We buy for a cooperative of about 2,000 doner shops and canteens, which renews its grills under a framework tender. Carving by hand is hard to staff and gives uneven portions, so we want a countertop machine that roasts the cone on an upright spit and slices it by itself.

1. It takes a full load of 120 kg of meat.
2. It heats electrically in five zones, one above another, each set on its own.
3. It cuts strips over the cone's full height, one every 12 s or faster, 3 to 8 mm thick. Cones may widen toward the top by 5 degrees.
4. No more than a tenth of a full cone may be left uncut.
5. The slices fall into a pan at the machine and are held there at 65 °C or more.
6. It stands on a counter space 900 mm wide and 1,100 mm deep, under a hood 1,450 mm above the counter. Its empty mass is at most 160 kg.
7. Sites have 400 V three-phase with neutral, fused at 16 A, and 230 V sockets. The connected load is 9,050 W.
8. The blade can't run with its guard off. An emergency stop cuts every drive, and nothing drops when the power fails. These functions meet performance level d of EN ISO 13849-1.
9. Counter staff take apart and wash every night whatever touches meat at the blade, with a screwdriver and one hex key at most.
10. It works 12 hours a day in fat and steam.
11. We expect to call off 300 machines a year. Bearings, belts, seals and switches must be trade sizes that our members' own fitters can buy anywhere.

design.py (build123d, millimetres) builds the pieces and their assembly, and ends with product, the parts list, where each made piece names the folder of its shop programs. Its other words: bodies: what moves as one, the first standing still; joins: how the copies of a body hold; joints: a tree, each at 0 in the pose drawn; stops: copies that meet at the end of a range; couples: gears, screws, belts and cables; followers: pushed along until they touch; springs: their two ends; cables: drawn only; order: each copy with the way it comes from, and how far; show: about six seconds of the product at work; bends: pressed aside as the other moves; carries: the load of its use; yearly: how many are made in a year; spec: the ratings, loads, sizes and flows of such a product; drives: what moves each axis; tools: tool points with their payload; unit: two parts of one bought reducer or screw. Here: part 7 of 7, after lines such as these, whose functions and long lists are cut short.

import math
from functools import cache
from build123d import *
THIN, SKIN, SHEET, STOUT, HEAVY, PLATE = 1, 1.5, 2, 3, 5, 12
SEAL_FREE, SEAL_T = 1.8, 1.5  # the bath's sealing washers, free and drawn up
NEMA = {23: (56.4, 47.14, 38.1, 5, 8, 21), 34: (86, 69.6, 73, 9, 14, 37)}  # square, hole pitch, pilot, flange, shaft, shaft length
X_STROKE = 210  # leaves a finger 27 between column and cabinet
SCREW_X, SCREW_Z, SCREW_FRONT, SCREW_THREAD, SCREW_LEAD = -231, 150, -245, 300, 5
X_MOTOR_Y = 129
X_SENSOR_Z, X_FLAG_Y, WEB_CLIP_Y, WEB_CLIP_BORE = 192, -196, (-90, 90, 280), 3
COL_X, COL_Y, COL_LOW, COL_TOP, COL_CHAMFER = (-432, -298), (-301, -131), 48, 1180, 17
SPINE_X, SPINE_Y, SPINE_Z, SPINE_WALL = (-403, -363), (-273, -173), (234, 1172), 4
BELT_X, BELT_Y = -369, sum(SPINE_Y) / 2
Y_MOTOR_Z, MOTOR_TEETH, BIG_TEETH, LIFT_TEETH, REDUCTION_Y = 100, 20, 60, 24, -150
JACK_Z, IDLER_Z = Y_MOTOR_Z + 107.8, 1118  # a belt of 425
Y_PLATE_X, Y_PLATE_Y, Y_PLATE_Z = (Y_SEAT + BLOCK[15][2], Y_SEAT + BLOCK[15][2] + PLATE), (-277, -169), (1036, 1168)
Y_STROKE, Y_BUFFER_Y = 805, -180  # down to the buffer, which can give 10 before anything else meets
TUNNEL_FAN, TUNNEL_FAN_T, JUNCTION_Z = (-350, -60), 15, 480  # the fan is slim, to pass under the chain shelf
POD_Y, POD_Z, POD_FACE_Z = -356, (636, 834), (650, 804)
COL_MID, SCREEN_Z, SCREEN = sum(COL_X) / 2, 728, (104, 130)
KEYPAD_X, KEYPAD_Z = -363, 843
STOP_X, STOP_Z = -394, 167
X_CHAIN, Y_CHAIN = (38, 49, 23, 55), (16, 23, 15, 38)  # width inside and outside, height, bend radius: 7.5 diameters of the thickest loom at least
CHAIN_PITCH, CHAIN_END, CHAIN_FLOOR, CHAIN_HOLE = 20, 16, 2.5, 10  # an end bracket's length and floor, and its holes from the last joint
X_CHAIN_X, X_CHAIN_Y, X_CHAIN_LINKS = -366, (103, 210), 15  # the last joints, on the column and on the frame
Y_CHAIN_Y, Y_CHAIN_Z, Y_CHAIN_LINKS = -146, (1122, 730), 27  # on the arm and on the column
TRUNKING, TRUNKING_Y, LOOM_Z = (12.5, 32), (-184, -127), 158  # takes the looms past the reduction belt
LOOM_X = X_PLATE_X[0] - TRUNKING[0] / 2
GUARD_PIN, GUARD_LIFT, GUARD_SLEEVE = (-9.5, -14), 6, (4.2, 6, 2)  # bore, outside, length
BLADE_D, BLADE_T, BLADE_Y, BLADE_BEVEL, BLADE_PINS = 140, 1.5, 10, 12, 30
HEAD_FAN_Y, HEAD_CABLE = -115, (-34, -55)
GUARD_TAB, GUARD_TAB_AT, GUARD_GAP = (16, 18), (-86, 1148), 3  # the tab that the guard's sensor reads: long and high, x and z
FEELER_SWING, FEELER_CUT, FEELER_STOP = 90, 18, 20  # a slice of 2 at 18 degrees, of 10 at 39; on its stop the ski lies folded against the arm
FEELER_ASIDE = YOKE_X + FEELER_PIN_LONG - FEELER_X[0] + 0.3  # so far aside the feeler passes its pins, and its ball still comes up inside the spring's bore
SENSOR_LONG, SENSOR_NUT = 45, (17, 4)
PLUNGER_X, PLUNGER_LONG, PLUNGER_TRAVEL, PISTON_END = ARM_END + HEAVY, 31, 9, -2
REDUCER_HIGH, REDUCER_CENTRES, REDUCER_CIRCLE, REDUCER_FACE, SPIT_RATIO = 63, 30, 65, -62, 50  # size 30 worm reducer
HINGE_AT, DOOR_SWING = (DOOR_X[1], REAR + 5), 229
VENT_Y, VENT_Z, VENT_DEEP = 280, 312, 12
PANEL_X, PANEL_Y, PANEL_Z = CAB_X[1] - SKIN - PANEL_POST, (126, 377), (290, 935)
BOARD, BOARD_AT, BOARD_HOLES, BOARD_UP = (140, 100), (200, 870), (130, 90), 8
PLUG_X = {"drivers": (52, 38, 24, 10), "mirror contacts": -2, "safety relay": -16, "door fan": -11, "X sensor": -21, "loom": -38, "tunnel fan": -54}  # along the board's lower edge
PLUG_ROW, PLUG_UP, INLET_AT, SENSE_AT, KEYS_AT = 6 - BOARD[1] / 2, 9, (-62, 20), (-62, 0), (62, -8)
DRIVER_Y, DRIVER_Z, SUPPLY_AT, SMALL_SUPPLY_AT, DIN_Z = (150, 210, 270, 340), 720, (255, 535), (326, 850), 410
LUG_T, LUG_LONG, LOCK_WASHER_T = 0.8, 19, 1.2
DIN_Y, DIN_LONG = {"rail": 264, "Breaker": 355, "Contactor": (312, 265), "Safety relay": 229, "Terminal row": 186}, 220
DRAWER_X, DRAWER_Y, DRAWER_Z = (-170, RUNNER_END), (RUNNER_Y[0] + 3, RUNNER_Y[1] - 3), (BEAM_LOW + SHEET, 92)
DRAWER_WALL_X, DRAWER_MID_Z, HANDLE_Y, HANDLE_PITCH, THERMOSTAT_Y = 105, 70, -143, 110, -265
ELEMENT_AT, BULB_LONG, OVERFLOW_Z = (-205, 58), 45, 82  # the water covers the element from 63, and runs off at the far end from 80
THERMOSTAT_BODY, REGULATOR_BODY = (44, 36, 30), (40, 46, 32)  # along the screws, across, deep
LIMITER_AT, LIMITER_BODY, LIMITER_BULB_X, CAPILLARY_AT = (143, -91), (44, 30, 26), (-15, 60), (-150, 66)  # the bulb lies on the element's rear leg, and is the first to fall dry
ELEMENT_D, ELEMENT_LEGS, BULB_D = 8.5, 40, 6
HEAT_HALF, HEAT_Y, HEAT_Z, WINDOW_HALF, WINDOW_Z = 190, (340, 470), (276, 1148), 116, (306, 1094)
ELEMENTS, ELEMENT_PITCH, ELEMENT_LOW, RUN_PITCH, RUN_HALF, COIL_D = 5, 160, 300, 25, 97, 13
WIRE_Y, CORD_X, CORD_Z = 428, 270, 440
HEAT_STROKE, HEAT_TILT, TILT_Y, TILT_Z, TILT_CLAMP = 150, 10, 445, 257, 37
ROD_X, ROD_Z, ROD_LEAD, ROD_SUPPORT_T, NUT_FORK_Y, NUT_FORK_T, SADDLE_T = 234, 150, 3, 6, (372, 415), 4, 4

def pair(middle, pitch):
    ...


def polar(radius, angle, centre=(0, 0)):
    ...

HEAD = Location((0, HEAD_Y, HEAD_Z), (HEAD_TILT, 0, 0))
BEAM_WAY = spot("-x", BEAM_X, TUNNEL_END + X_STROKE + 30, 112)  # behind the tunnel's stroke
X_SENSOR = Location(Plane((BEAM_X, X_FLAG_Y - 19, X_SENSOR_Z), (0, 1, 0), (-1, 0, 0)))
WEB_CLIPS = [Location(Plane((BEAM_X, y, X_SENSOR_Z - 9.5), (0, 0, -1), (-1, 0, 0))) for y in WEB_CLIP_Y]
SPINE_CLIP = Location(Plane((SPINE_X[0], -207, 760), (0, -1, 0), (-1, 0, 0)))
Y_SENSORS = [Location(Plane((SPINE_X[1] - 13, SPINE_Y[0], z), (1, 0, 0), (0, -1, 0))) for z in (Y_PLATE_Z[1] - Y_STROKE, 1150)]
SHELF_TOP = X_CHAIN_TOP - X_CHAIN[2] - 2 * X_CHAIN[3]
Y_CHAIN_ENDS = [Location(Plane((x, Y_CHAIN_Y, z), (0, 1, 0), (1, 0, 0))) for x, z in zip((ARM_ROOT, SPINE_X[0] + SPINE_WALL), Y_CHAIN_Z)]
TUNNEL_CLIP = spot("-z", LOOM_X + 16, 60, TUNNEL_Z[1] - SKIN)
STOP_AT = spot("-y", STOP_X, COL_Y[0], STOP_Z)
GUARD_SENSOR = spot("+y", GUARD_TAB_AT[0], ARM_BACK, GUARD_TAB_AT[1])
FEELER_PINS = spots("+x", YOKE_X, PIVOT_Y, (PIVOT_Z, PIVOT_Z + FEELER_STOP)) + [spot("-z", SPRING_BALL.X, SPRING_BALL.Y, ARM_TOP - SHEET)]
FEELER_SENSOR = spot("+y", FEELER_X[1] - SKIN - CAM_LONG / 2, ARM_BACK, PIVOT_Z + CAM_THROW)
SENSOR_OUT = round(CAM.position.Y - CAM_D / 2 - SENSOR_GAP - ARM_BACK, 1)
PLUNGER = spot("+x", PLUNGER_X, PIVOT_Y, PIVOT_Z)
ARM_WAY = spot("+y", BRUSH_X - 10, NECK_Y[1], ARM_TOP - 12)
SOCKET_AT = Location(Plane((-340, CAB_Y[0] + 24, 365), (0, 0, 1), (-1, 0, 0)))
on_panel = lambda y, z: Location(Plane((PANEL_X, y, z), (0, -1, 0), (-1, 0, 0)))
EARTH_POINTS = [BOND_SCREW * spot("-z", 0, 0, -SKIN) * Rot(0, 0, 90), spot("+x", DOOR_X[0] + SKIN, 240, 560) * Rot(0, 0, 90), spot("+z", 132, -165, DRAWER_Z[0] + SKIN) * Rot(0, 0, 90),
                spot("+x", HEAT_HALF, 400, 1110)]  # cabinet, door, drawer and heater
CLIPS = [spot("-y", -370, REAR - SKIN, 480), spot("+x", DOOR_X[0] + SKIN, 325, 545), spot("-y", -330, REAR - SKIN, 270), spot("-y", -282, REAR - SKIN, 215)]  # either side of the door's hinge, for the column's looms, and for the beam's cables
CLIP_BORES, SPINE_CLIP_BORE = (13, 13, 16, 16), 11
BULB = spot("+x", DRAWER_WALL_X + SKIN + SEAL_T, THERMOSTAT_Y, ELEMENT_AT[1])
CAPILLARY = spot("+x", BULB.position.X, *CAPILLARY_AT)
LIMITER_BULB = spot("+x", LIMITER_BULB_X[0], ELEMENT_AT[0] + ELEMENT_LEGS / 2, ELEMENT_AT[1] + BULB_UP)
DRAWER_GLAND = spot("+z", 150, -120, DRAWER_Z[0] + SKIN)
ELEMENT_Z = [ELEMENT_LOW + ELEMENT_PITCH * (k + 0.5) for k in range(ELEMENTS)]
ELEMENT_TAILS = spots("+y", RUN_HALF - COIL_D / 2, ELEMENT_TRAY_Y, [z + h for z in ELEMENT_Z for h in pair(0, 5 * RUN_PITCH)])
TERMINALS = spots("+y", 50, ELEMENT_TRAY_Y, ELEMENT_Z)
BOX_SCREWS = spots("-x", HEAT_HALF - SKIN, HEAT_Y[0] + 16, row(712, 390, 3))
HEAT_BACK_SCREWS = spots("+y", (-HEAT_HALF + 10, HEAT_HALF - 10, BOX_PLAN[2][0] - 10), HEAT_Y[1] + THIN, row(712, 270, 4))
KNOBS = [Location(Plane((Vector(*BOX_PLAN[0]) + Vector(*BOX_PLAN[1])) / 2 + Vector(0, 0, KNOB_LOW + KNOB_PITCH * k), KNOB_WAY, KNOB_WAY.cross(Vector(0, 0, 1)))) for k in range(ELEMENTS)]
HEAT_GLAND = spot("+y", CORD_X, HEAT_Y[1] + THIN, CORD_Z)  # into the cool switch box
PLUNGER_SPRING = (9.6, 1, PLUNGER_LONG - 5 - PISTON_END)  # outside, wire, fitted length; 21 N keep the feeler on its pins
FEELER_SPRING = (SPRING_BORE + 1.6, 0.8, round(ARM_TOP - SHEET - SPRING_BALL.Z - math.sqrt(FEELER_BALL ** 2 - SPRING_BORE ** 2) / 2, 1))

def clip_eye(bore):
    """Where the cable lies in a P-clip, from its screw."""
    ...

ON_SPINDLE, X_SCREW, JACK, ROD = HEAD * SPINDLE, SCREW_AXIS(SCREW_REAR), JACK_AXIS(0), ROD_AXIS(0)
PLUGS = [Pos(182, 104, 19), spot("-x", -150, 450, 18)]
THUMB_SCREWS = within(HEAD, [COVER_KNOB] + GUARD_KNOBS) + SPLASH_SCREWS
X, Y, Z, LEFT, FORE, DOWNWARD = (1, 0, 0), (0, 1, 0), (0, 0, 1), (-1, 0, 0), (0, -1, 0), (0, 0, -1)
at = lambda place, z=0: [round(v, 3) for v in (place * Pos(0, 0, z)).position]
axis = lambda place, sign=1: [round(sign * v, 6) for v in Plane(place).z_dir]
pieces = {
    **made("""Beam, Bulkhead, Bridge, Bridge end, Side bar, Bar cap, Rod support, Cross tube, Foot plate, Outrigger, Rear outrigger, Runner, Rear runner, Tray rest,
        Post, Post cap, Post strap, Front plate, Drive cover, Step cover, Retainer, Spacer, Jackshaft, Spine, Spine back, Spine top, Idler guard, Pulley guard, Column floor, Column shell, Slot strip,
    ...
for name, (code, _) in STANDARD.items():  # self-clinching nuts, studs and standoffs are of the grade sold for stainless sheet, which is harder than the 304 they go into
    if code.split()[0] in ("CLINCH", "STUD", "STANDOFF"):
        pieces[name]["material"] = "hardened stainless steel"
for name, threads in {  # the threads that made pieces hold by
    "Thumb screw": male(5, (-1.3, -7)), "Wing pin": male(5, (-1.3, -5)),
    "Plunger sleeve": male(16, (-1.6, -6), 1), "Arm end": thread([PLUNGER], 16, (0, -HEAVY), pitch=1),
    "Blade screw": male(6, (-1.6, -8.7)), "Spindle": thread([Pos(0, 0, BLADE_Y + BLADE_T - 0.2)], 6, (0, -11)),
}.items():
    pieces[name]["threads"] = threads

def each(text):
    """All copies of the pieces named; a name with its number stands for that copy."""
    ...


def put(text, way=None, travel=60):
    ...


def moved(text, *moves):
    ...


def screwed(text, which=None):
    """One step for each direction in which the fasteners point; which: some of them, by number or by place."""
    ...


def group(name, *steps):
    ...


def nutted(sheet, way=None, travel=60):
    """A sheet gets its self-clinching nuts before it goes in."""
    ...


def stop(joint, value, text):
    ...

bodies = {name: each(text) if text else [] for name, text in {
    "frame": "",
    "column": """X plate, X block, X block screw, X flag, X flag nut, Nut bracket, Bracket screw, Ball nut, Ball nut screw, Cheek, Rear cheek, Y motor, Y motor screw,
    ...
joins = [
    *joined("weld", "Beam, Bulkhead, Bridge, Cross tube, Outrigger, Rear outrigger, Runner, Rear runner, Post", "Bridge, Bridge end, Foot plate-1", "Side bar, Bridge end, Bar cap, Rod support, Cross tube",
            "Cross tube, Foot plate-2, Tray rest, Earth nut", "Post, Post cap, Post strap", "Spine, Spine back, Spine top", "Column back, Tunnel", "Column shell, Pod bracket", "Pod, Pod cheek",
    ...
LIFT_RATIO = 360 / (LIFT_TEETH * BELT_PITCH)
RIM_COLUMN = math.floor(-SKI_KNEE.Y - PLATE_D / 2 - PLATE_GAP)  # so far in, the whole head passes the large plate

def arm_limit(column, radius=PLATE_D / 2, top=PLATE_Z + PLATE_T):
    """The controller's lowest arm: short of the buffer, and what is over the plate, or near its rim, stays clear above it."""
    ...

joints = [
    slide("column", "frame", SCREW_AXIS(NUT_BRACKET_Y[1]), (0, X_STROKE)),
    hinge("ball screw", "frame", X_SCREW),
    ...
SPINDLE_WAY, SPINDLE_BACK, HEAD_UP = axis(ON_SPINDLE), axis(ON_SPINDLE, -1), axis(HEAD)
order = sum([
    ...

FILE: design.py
    group("heater", nutted("Heater case"), nutted("Heater lid", DOWNWARD), nutted("Heater roof", Z), put("@saddle", DOWNWARD), put("Hanger", DOWNWARD), screwed("Hanger screw"), put("Pane handle", FORE), put("Tray stud", FORE), put("Grommet", X, 20),
          put("Bond stud-3", LEFT, 20), put("Earth lug-4", X, 20), put("Lock washer-4", X, 20), screwed("Bond nut", (3,)), put("@switch box", X),
          screwed("Heater back screw", BOX_SCREWS), put("@elements", Y, 140), screwed("Tray nut"), put("@heater back", Y), screwed("Heater back screw", HEAT_BACK_SCREWS), put("Left wing, Right wing", FORE, 100),
          put("Wing pin", Z), put("Wing sleeve", DOWNWARD), screwed("Wing pivot, Wing clamp")),
    put("@heater", Z, 950), put("Pivot sleeve", LEFT, 20), screwed("Tilt washer, Tilt bolt"),
    # spit and blade
    group("spit", put("Spit bar"), put("Spit foot", DOWNWARD), put("Small plate", Z, 850), put("Spit tip", Z)), put("@spit", Z, 1000), put("Meat plate", Z, 20),
    group("top arm", put("Top arm"), put("Top sleeve", Z), put("Top pin", Z, 100), put("Top bush", DOWNWARD), put("Wing screw", X)), put("@top arm", Z), screwed("Top arm screw"),
    moved("@motor cover", axis(ON_SPINDLE, -16), axis(HEAD, 100)), screwed("Cover screw"), put("Spindle lock, Spindle lock pin", LEFT, 80),
    put("@blade flange", SPINDLE_WAY), screwed("Flange screw"), *[put(shim, Y) for shim in each("Deflector shim")], put("Deflector", Y), put("Housing screw-5, Housing screw-6", Y, 80), put("Blade", SPINDLE_WAY), put("Blade screw", SPINDLE_WAY),
    put("Guard sleeve-1", LEFT, 20), put("Guard sleeve-2", X, 20), screwed("Guard screw"), moved("Guard", axis(HEAD, GUARD_LIFT), axis(ON_SPINDLE, 60)), *[put(f"Thumb screw-{k + 1}", axis(place)) for k, place in enumerate(THUMB_SCREWS[:3])],
    group("feeler", put("Feeler"), put("Feeler cam", LEFT), put("Feeler ball", X)),
    put("Feeler spring", DOWNWARD), moved("@feeler", (FEELER_ASIDE, 0, 0), (0, 0, -80)), put("@plunger", X), put("Splash shield", FORE, 150), moved("Thumb screw-4, Thumb screw-5", (0, 0, -120), (0, -120, 0)),
], [])


def cable(d, *way, finish="black rubber"):
    """A cable along corner points (x, y, z) or (x, y, z, radius); a body's name says what carries the points after it."""
    corners, through = [], []
    for item in way:
        if isinstance(item, str):
            body = item
        else:
            corners.append((body, Vector(*item[:3]), item[3] if len(item) > 3 else 3.2 * d))
    for k, (body, p, radius) in enumerate(corners):
        for j, sign in ((k - 1, -1), (k + 1, 1)):
            if 0 <= j < len(corners):
                run, ends = corners[j][1] - p, (0, len(corners) - 1)
                reach = 0 if k in ends else min(radius, run.length * (0.95 if j in ends else 0.49))
                through.append([body, [round(v, 1) for v in p + run.normalized() * reach], [round(v, 3) for v in run.normalized() * sign]])
    return {"d": d, "finish": finish, "through": through}


def coiled(d, centre, radius, start, turns):
    """Points of a cord that lies in turns on the counter."""
    return [["frame", [*(round(v, 1) for v in polar(radius, start + a, centre)), round(d / 2 + a / 360 * (d + 1), 1)], [*(round(v, 3) for v in polar(1, start + a + 90)), 0]] for a in range(0, round(360 * turns) + 1, 45)]


in_head = lambda *points: [at(HEAD * Pos(*p)) for p in points]
DRIVER_X, DRIVER_LOW, DRIVER_TOP = PANEL_X - 55, DRIVER_Z - 50, DRIVER_Z + 50
BOARD_X, BOARD_LOW = PANEL_X - BOARD_UP - 1.6, BOARD_AT[1] + PLUG_ROW
RISER_X, JUNCTION_LOW, JUNCTION_TOP = SPINE_X[0] - 12, JUNCTION_Z - 42, JUNCTION_Z + 42
THERMOSTAT_BACK, LIMITER_TOP, REGULATOR_BACK = DRAWER_X[1] - SKIN - THERMOSTAT_BODY[2], DRAWER_Z[0] + SKIN + LIMITER_BODY[2], -SKIN - REGULATOR_BODY[2]
GLASS_BRAID = "white paint"  # nickel wire in glass braid, good to 400 C
LOOMS = {  # diameter, lane in the X chain and the trunking, and place in a clip
    "Y motor": (7, -11.2, polar(4.4, 270)), "column": (7, -4, polar(4.4, 160)), "blade motor": (5, 2.2, polar(5.4, 80)),
    "head": (5, 7.4, polar(5.4, 22)), "stop": (4, 12.1, polar(5.9, 334)), "tunnel fan": (3, 16.5, polar(6.4, 215))}
HEAD_LOOMS = {"blade motor": (-5.2, polar(3, 210)), "head": (0, polar(3, 330)), "guard": (4.8, polar(3, 90))}  # lane in the Y chain, and place in a clip or grommet
CONTACTOR_Y, CONTACTOR_Z, RELAY_Y, RELAY_Z = DIN_Y["Contactor"], pair(DIN_Z, 77), DIN_Y["Safety relay"], pair(DIN_Z, 80)


def from_driver(k, x):
    return ["frame", (DRIVER_X, DRIVER_Y[k], DRIVER_LOW), (DRIVER_X, DRIVER_Y[k], 630), (x, DRIVER_Y[k] + 12, 590)]


def from_board(plug, x, up=0):
    return ["frame", (BOARD_X, BOARD_AT[0] - plug, BOARD_LOW + up), (x, BOARD_AT[0] - plug, BOARD_LOW + up)]


def to_lug(place):
    return [at(place * Pos(LUG_LONG + far, 0, 2.3)) for far in (18, 0)]


def clipped(clip, bore, across=0, up=0):
    """A cable's way through a P-clip, off its middle by so much."""
    return [at(clip * clip_eye(bore) * Pos(across, y, up)) for y in (-28, 28)]


def over_hinge(*offset):
    """Up through the cabinet's clip, round a loop that lets the door swing, and along the door through its clip."""
    return [*clipped(CLIPS[0], CLIP_BORES[0], *offset), (-380 + offset[0], 345 - offset[1], 610), "door", *clipped(CLIPS[1], CLIP_BORES[1], *offset)[::-1]]


def x_chain(lane):
    """The X chain's run, from its anchor round the bend to its posts under the tunnel's roof."""
    x, r = X_CHAIN_X + lane, X_CHAIN[3]
    low, front = SHELF_TOP + X_CHAIN[2] / 2, (sum(X_CHAIN_Y) + math.pi * r - X_CHAIN_LINKS * CHAIN_PITCH) / 2 - r
    return ["frame", (x, X_CHAIN_Y[1], low, 1), "column", (x, front, low, r), (x, front, low + 2 * r, r), (x, X_CHAIN_Y[0], low + 2 * r, 1)]


def y_chain(lane):
    """The Y chain's hanging loop, from its anchor to the arm."""
    (moving, fixed), y = [at(end, Y_CHAIN[2] / 2)[0] for end in Y_CHAIN_ENDS], Y_CHAIN_Y + lane
    r = (moving - fixed) / 2
    low = (sum(Y_CHAIN_Z) + math.pi * r - Y_CHAIN_LINKS * CHAIN_PITCH) / 2 - r
    return ["column", (fixed, y, Y_CHAIN_Z[1], 1), (fixed, y, low, r), (moving, y, low, r), "arm", (moving, y, Y_CHAIN_Z[0], 1)]

def into_tunnel(loom):
    """Down the cabinet's rear wall through its clip, round the X chain, and back under the tunnel's roof through the clip there."""
    _, lane, place = LOOMS[loom]
    run, (low, high) = x_chain(lane), clipped(CLIPS[2], CLIP_BORES[2], *place)
    (x, _, under, _), (_, _, over, _), (rear, front) = run[1], run[-1], clipped(TUNNEL_CLIP, CLIP_BORES[2], *place)
    turn = X_CHAIN_Y[0] + CHAIN_END + (rear[0] - x) / 2
    return [(*high[:2], high[2] + 15), low, (x, low[1], under), *run, (x, turn, over), (rear[0], turn, rear[2]), front]


def into_column(loom):
    """On through the trunking."""
    return [*into_tunnel(loom), *[(LOOM_X, y, LOOM_Z + LOOMS[loom][1]) for y in (TRUNKING_Y[1] + 30, TRUNKING_Y[0] - 20)]]


def into_arm(loom):
    """Up the spine through its clip, round the Y chain, and through the arm's grommet along the arm."""
    lane, (u, v) = HEAD_LOOMS[loom]
    run, (high, low), (x, y, z) = y_chain(lane), sorted(clipped(SPINE_CLIP, SPINE_CLIP_BORE, u, v), key=lambda p: -p[2]), at(ARM_WAY * Pos(u, v))
    return [(RISER_X - v, low[1], 190), (RISER_X - v, low[1], 680), low, (*high[:2], 830), (high[0], run[1][1], 830), (*run[1][:2], 790), *run, (x, run[-1][1], z), (x, y - 19, z), (-273 + u, y - 19, z), (-270 + u, -255, z - 10)]


def into_head(angle):
    """Through the cradle's grommet, off its middle that way."""
    return in_head(*[(*polar(3.2, angle, HEAD_CABLE), z) for z in (-68, -28)])


def into_beam(*offset):
    """Down the cabinet's rear wall, where the tunnel never comes, and through the clip there."""
    return [(-320 + offset[0], 356 - offset[1], 310), *clipped(CLIPS[3], CLIP_BORES[3], *offset)[::-1]]


def to_motor(across, up):
    y, z = BEAM_WAY.position.Y + across, BEAM_WAY.position.Z + up
    return [(-297, y, z), (-232 - across, y, z)]


bath_cord = cable(7, "drawer", (168, THERMOSTAT_Y + THERMOSTAT_BODY[0] / 2, DRAWER_MID_Z), (165, -215, DRAWER_MID_Z), (150, -165, 89), at(DRAWER_GLAND, 45.5), at(DRAWER_GLAND, -40), "frame", (150, -60, 3.5))
bath_cord["through"] += coiled(7, (205, 62), 85, -90, 2.5) + cable(7, "frame", (150, 160, 40), (130, 150, 105), (182, 104, 105), at(PLUGS[0], 56))["through"][1:]

# Supply rails
# 230 V, 1.8 A: cord -> terminal row -> main switch -> breaker -> control supply, and through both contactors in series -> drive supply. Earth: bond screw, earth stud.
# 48 V, 7.3 A, and 14.6 A for 5 s, from the drive supply: drivers 1 and 2 in closed loop (X motor, spit motor, 2.8 A a phase), driver 3 in open loop (Y motor, 5.5 A a phase) and the blade driver (3.5 A, 10 A peak).
# The board reads the 48 V rail, each driver's alarm and the jackshaft's encoder; on a sag, an alarm or a lost step it stops all drives and drops the brake.
# 24 V, 2.1 A, from the control supply: the main board, which feeds safety relay (0.3 A with both coils), touchscreen, keypad, sensors and encoder, and switches brake (0.5 A) and three fans.
# Stop circuit, two channels in cables of their own: guard sensor's two self-testing outputs -> junction box, which also feeds it -> one stop contact each -> safety relay. A short or a break on either channel drops the relay.
# The relay's three make contacts feed one contactor coil each and the brake; its break contact closes the blade driver's brake input. So stop button or guard cut all drives, and the processor can't close them again.
# The relay stays out until the keypad's start key is pressed and let go; that key is fed through both contactors' mirror contacts, so a welded contactor bars the start. The board only reads these, for the screen.
# X and spit motors, with their encoders: one hybrid cable each to drivers 1 and 2. Y motor: one cable to driver 3.
# Column loom, 26 cores: board -> D-sub socket -> junction box -> screen, keypad (start key; five keys and six lamps on the board's port expander), brake, encoder, two end sensors.
# Blade motor: one cable to the blade driver. Head loom: board and blade driver -> Hall sensors, fan, feeler sensor.
# 400 V three-phase with neutral, 8 kW, 14 A at most: 5 x 2.5 mm2 cord, wired to its own breaker and RCD on site -> mains block -> five energy regulators -> terminals -> elements. Earth: stud in the case.
# 230 V, 2.8 A: cord -> thermostat -> limiter, whose bulb is clipped on the element -> bath element. Earth: stud in the drawer's dry floor.
cables = [
    cable(8, "frame", at(PLUGS[1], 56), (-300, 450, 18), (-300, 450, 300), (-300, DIN_Y["Terminal row"], 300), (-300, DIN_Y["Terminal row"], DIN_Z - 29)),
    cable(6, "frame", (-300, 210, DIN_Z + 29), (-300, 210, 465), (-375, 250, 465), (-388, 360, 415), *over_hinge(-3.1, 0), (-400, 260, 460), (-400, 225, 385), (-400, 181, 385)),
    cable(6, "frame", (-300, DIN_Y["Breaker"], DIN_Z - 42.5), (-300, DIN_Y["Breaker"], 335), (-375, 365, 345), *over_hinge(3.1, 0), (-392, 260, 460), (-392, 225, 385), (-392, 181, 385)),
    cable(4, "frame", (-305, DIN_Y["Breaker"] - 8, DIN_Z + 42.5), (-305, DIN_Y["Breaker"] - 8, 468), (-305, CONTACTOR_Y[0], 468), (-305, CONTACTOR_Y[0], CONTACTOR_Z[1])),
    *[cable(d, "frame", *[(x, CONTACTOR_Y[k], z) for k, z in ((0, CONTACTOR_Z[0]), (0, 352), (1, 352), (1, CONTACTOR_Z[0]))]) for d, x in ((4, -305), (3, -322))],  # main poles, and mirror contacts
    cable(5, "frame", (-318, DIN_Y["Breaker"] + 8, DIN_Z + 42.5), (-318, DIN_Y["Breaker"] + 8, 600), (-318, 372, 640), (-318, 372, 800), (-318, 284, 830), (PANEL_X - 16, 284, 830)),
    cable(5, "frame", (-305, CONTACTOR_Y[1], CONTACTOR_Z[1]), (-305, CONTACTOR_Y[1], 490), (-312, 154, 500), (PANEL_X - 16, 154, 500)),
    cable(3, "frame", (-290, 165, DIN_Z + 29), (-290, 165, 462), (-312, 150, 470), (-345, 130, 480), *to_lug(EARTH_POINTS[0]), finish="green rubber"),
    cable(3, "frame", (-290, 175, DIN_Z + 29), (-290, 175, 460), (-370, 262, 457), (-385, 370, 425), *over_hinge(0, -4.3), *to_lug(EARTH_POINTS[1]), finish="green rubber"),
    *[cable(4, "frame", (PANEL_X - 16, 154, 540 + 12 * k), (-305, 154, 540 + 12 * k), (-305, y, 630), (-305, y, DRIVER_LOW), finish="red rubber") for k, y in enumerate(DRIVER_Y)],
    cable(4, "frame", (PANEL_X - 16, 284, 870), (-305, 284, 870), at(on_panel(*BOARD_AT) * Pos(*INLET_AT, 40)), at(on_panel(*BOARD_AT) * Pos(*INLET_AT, BOARD_UP + 1.6)), finish="red rubber"),
    *[cable(4, *from_board(PLUG_X["drivers"][k], DRIVER_X), (DRIVER_X, y, 795), (DRIVER_X, y, DRIVER_TOP), finish="grey rubber") for k, y in enumerate(DRIVER_Y)],
    cable(3, *from_board(PLUG_X["mirror contacts"], -352), (-352, 240, 780), (-352, CONTACTOR_Y[0] + 12, 480), (-322, CONTACTOR_Y[0] + 12, 470), (-322, CONTACTOR_Y[0] + 12, CONTACTOR_Z[1])),
    cable(4, *from_board(PLUG_X["safety relay"], -347, PLUG_UP), (-347, RELAY_Y + 11, 780), (-347, RELAY_Y + 11, 640), (-344, RELAY_Y, 480), (-344, RELAY_Y, RELAY_Z[1]), finish="yellow rubber"),
    *[cable(3, "frame", (x, RELAY_Y, RELAY_Z[1]), (x, RELAY_Y, z), (x, y - 12, z), (x, y - 12, CONTACTOR_Z[1]), finish="yellow rubber") for x, y, z in zip((-326, -316), CONTACTOR_Y, (474, 468))],
    cable(3, "frame", (-335, RELAY_Y, RELAY_Z[1]), (-335, RELAY_Y, 560), (-335, DRIVER_Y[3], 620), (-335, DRIVER_Y[3], DRIVER_LOW), finish="yellow rubber"),
    cable(3, *from_board(PLUG_X["door fan"], -396), (-396, 300, 700), (-396, 330, 430), *over_hinge(0, 4.3), (-420, 280, 500), (-420, 280, VENT_Z + 60)),
    cable(3, "frame", (PANEL_X - 16, 154, 528), (-322, 154, 528), (-322, 125, 640), (-322, 125, 935), (-322, BOARD_AT[0] - SENSE_AT[0], 935), at(on_panel(*BOARD_AT) * Pos(*SENSE_AT, 60)), at(on_panel(*BOARD_AT) * Pos(*SENSE_AT, BOARD_UP + 1.6)), finish="red rubber"),
    cable(6, *from_driver(0, -356), (-356, 165, 335), *into_beam(-3.3, 1), *to_motor(-3.3, 2), (-232, 300, SCREW_Z), (-232, X_MOTOR_Y + 98, SCREW_Z)),
    cable(6, *from_driver(1, -356), (-356, 205, 340), *into_beam(3.3, 1), *to_motor(3.3, -2), (-212, 230, 96), (-205, REDUCER_CENTRES, 112), (-160, REDUCER_CENTRES, 112)),
    cable(3, *from_board(PLUG_X["X sensor"], -362), (-362, 190, 340), *into_beam(0, -4.5), (-285, 372, 172), (-274, 345, X_SENSOR_Z),
          *[p for clip in WEB_CLIPS[::-1] for p in sorted(clipped(clip, WEB_CLIP_BORE), key=lambda p: -p[1])], at(X_SENSOR * Pos(26, 0, 3))),
    cable(7, *from_driver(2, -366), (-366, 282, 380), *into_column("Y motor"), (-335, -225, 166), (-369, -225, 166), (-369, -225, Y_MOTOR_Z + 43)),
    cable(5, *from_driver(3, -376), (-376, 352, 380), *into_column("blade motor"), *into_arm("blade motor"), (-140, -312, 1130), *into_head(200), *in_head((-41, -95, -20), (-28.2, -112, -12))),
    cable(5, *from_board(PLUG_X["drivers"][3], -371, PLUG_UP), (-371, 330, 620), (-371, 330, 380), *into_column("head"), *into_arm("head"), (-140, -306, 1130), *into_head(80), *in_head((-38, -90, -14), (-28.2, -105, -14))),
    cable(4, "frame", (-335, RELAY_Y, RELAY_Z[0]), (-335, RELAY_Y, 335), *into_column("stop"), (-382, -215, STOP_Z + 6), at(STOP_AT * Pos(12, 0, -62)), at(STOP_AT * Pos(12, 0, -46)), finish="yellow rubber"),
    cable(4, "column", (-420, -232, JUNCTION_LOW), (-422, -232, 200), (-406, -236, STOP_Z), at(STOP_AT * Pos(-12, 0, -46)), finish="yellow rubber"),
    cable(4, "column", (RISER_X, -222, JUNCTION_TOP), (RISER_X, -222, 580), *into_arm("guard")[1:], (-125, -328, GUARD_TAB_AT[1]), at(GUARD_SENSOR, -43), at(GUARD_SENSOR, SENSOR_OUT - SENSOR_LONG), finish="yellow rubber"),
    *[cable((chain[1] - chain[0]) / 2, *run(lane), finish="black plastic") for chain, run in ((X_CHAIN, x_chain), (Y_CHAIN, y_chain)) for lane in pair(0, sum(chain[:2]) / 2)],
    cable(7, *from_board(PLUG_X["loom"], -386), (-386, 150, 620), (-300, 130, 440), at(SOCKET_AT, -40), at(SOCKET_AT, -9)),
    cable(4.5, "frame", at(on_panel(*BOARD_AT) * Pos(*KEYS_AT, BOARD_UP + 1.6)), at(on_panel(*BOARD_AT) * Pos(*KEYS_AT, 110)), (-378, 138, 620), (-308, 124, 440), at(SOCKET_AT * Pos(14, 0, -34)), at(SOCKET_AT * Pos(14, 0, -9)), finish="grey rubber"),
    cable(7, "frame", at(SOCKET_AT, 7), at(SOCKET_AT, 46), (-386, 230, 380), *into_column("column"), (LOOM_X, -246, 154), (-418, -246, 152), (-418, -246, JUNCTION_LOW)),
    cable(3, *from_board(PLUG_X["tunnel fan"], -402), (-402, 200, 380), *into_tunnel("tunnel fan"), (-330, COL_Y[1] + 6, 190), (-330, COL_Y[1] + 6, 64), (-330, TUNNEL_FAN[1] - 40, 64)),
    cable(4, "column", (RISER_X, -250, JUNCTION_TOP), (RISER_X, -250, 620), (-410, -286, 678), (COL_MID, -286, 678), (COL_MID, POD_Y + 26, 678)),
    cable(4.5, "column", (RISER_X, -240, JUNCTION_TOP), (RISER_X, -240, 800), (-410, -286, KEYPAD_Z + 12), (KEYPAD_X, -286, KEYPAD_Z + 12), (KEYPAD_X, COL_Y[0], KEYPAD_Z + 12)),
    cable(3, "column", (RISER_X, -230, JUNCTION_TOP), (RISER_X, -230, 1090), (RISER_X, -281, 1150), at(Y_SENSORS[1] * Pos(-19, 0, 8))),
    cable(3, "column", (RISER_X, -260, JUNCTION_LOW), (RISER_X, -260, 400), (RISER_X, -281, 368), at(Y_SENSORS[0] * Pos(-19, 0, 8))),
    cable(3, "column", (-420, -256, JUNCTION_LOW), (-423, -262, 330), (-413, -291, 290), (-400, -292, 260), (BELT_X, -292, 250), (BELT_X, -292, JACK_Z + 15)),
    cable(3, "column", (-420, -226, JUNCTION_LOW), (-424, -220, 200), (-424, -240, Y_MOTOR_Z), (BELT_X - NEMA[34][0] / 2, -240, Y_MOTOR_Z)),
    cable(3, "arm", at(FEELER_SENSOR, SENSOR_OUT - SENSOR_LONG), at(FEELER_SENSOR, -41), (60, -329, 1128), *into_head(320), *in_head((-36, -88, -34), (-38, -105, -18), (-28.2, -105, -14))),
    cable(3, "arm", *in_head((-20, HEAD_FAN_Y, -40), (-36, HEAD_FAN_Y, -40), (-36, HEAD_FAN_Y - 4, -12), (-28.2, HEAD_FAN_Y - 4, -12))),
    bath_cord,
    cable(4.5, "drawer", (176, THERMOSTAT_Y + THERMOSTAT_BODY[0] / 2, 57), (178, LIMITER_AT[1], 55), (LIMITER_AT[0] + LIMITER_BODY[0] / 2, LIMITER_AT[1], 55), finish=GLASS_BRAID),
    *[cable(3, "drawer", (x, LIMITER_AT[1], LIMITER_TOP), (x, LIMITER_AT[1], 84), (x, y + 20, 84), (142, y, 78), (142, y, ELEMENT_AT[1]), (DRAWER_WALL_X - SEAL_T + 26, y, ELEMENT_AT[1]), finish=GLASS_BRAID) for x, y in zip((126, 132), pair(ELEMENT_AT[0], ELEMENT_LEGS))],
    cable(3, "drawer", at(DRAWER_GLAND, 25), at(DRAWER_GLAND, 38), (132, -120, 76), *to_lug(EARTH_POINTS[2]), finish="green rubber"),
    cable(1.2, "drawer", (THERMOSTAT_BACK, THERMOSTAT_Y, ELEMENT_AT[1]), at(BULB, 4), finish="copper"),
    cable(1.2, "drawer", (124, LIMITER_AT[1] - LIMITER_BODY[1] / 2, CAPILLARY_AT[1]), (124, *CAPILLARY_AT), at(CAPILLARY, -25), at(LIMITER_BULB, 90), at(LIMITER_BULB, LIMITER_BULB_X[1] - LIMITER_BULB_X[0]), finish="stainless steel"),
    cable(12, "frame", (-120, 540, 6), (0, 540, 6), "heater", (0, 540, CORD_Z), at(HEAT_GLAND, 69), at(HEAT_GLAND, -48), (292, 445, 600), (292, 445, HEAT_Z[1] - SHEET - 26)),
    cable(4, "heater", (250, 445, HEAT_Z[1] - SHEET - 26), (250, 445, 1060), (205, 400, 1050), *to_lug(EARTH_POINTS[3]), finish="green rubber"),
    *[cable(4, "heater", (246 + 7 * k, 430, HEAT_Z[1] - SHEET - 26), (246 + 7 * k, 430, knob.position.Z + 40), at(knob * Pos(8, 8, -62)), at(knob * Pos(8, 8, REGULATOR_BACK)), finish=GLASS_BRAID) for k, knob in enumerate(KNOBS)],
    *[cable(4, "heater", at(knob * Pos(-8, -8, REGULATOR_BACK)), at(knob * Pos(-8, -8, -58)), (215 + 4 * k, WIRE_Y, z), (150, WIRE_Y, z), (100, 412, z), at(place * Pos(10, 0, 8)), finish=GLASS_BRAID) for k, (knob, place, z) in enumerate(zip(KNOBS, TERMINALS, ELEMENT_Z))],
    *[cable(3, "heater", at(tail, 4.5), at(tail, 18), at(TERMINALS[k // 2] * Pos(0, way * 30, 12)), at(TERMINALS[k // 2] * Pos(0, way * 12, 8)), finish=GLASS_BRAID) for k, (tail, way) in enumerate(zip(ELEMENT_TAILS, (1, -1) * ELEMENTS))],
]

product = {
    "name": "Doner cutting robot with five electric heaters",
    "yearly": 300,
    "pieces": pieces,
    "bodies": bodies,
    "joins": joins,
    "joints": joints,
    "stops": [
        stop("column", 0, "Nut bracket, X buffer-1"), stop("column", X_STROKE, "Nut bracket, X buffer-2"),
        stop("arm", -Y_STROKE, "Arm floor, Y buffer"), stop("arm", SPINE_Z[1] - Y_PLATE_Z[1], "Y plate, Spine top"),
        stop("feeler", 0, "Feeler, Feeler pin-2"), stop("feeler", -FEELER_SWING, "Feeler, Feeler pin-2"),
        stop("plunger", 0, "Ball knob, Plunger sleeve"), stop("plunger", PLUNGER_TRAVEL, "Plunger pin, Plunger sleeve"),
        stop("heater slide", -HEAT_STROKE, "Heater block, Heater buffer-1"), stop("heater slide", 0, "Heater block, Heater buffer-2"),
        stop("heater", -HEAT_TILT, "Tilt bolt-3, Heater leg"), stop("door", -DOOR_SWING, "Door, Cabinet"),
    ],
    "couples": [
        {"follows": "ball screw", "drive": "column", "ratio": -360 / SCREW_LEAD, "between": each("Ball screw, Ball nut"), "unit": True},
        {"follows": "jackshaft", "drive": "arm", "ratio": -LIFT_RATIO, "between": each("Lift pulley, Clamp block"), "belt": "Lift belt-1"},  # the belt is open, with both ends in the clamp; drawn closed
        {"follows": "idler", "drive": "jackshaft", "between": each("Idler, Lift pulley"), "belt": "Lift belt-1"},
        {"follows": "lift rotor", "drive": "jackshaft", "between": each("Motor pulley, Big pulley"), "belt": "Reduction belt-1"},
        {"follows": "worm", "drive": "spit", "ratio": SPIT_RATIO, "between": each("Worm, Worm wheel"), "unit": True},
        {"follows": "rod", "drive": "heater slide", "ratio": -360 / ROD_LEAD, "between": each("Rod, Rod nut"), "unit": True},
    ],
    "followers": [{"joint": f"ball {k}", "between": each(f"Drive ball-{k}, Release shaft"), "toward": -1} for k in (1, 2)],
    "springs": [
        {"copy": "Feeler spring-1", "from": ["arm", at(FEELER_PINS[2])], "to": ["feeler", at(FEELER_PINS[2], FEELER_SPRING[2])]},
        {"copy": "Plunger spring-1", "from": ["arm", at(PLUNGER, PISTON_END + PLUNGER_SPRING[2])], "to": ["plunger", at(PLUNGER, PISTON_END)]},
    ],
    "bends": [["Dark strip-1", copy] for copy in each("Arm floor, Arm front, Arm back, Arm top")],
    "cables": cables,
    "order": order,
    "drives": [
        {"joint": "column", "by": each("X motor, X motor shaft"), "rated": 400, "peak": 1000, "speed": 80},
        {"joint": "arm", "by": each("Y motor, Y motor shaft"), "rated": 260, "peak": 350, "speed": 300, "brake": True},
        {"joint": "blade", "by": each("Blade motor, Blade motor shaft"), "rated": 0.4, "peak": 1.2, "speed": 18000},
        {"joint": "spit", "by": each("Spit motor, Spit motor shaft"), "rated": 17, "peak": 25, "speed": 18},
    ],
    "tools": [{"on": "Blade-1", "at": at(ON_SPINDLE, BLADE_Y + BLADE_T), "payload_kg": 3}],  # the feed force, which passes through the blade's centre
    "carries": [{"on": ["Meat plate-1"], "newtons": 1180}],
    "show": [
        {"light": True, "move": {"column": 110, "blade": 1080, "feeler": -FEELER_CUT}, "seconds": 1.4},
        {"move": {"column": RIM_COLUMN, "arm": arm_limit(RIM_COLUMN + 1), "blade": 4320}, "seconds": 2.5},  # down the cone's taper
        {"move": {"arm": arm_limit(RIM_COLUMN), "blade": 4680}, "seconds": 0.3},  # and out of its foot
        {"move": {"column": 0, "feeler": 0, "blade": 5040}, "seconds": 0.3},
        {"move": {"arm": 0, "spit": 36, "blade": 7920}, "seconds": 2.7},
    ],
    "spec": {"grams": 130000, "size": [None, 960, 1290], "volts": 400, "watts": 9050,
             "hot": {copy: 800 for copy in each("Element coil")} | {"Bath element-1": 90}},
}
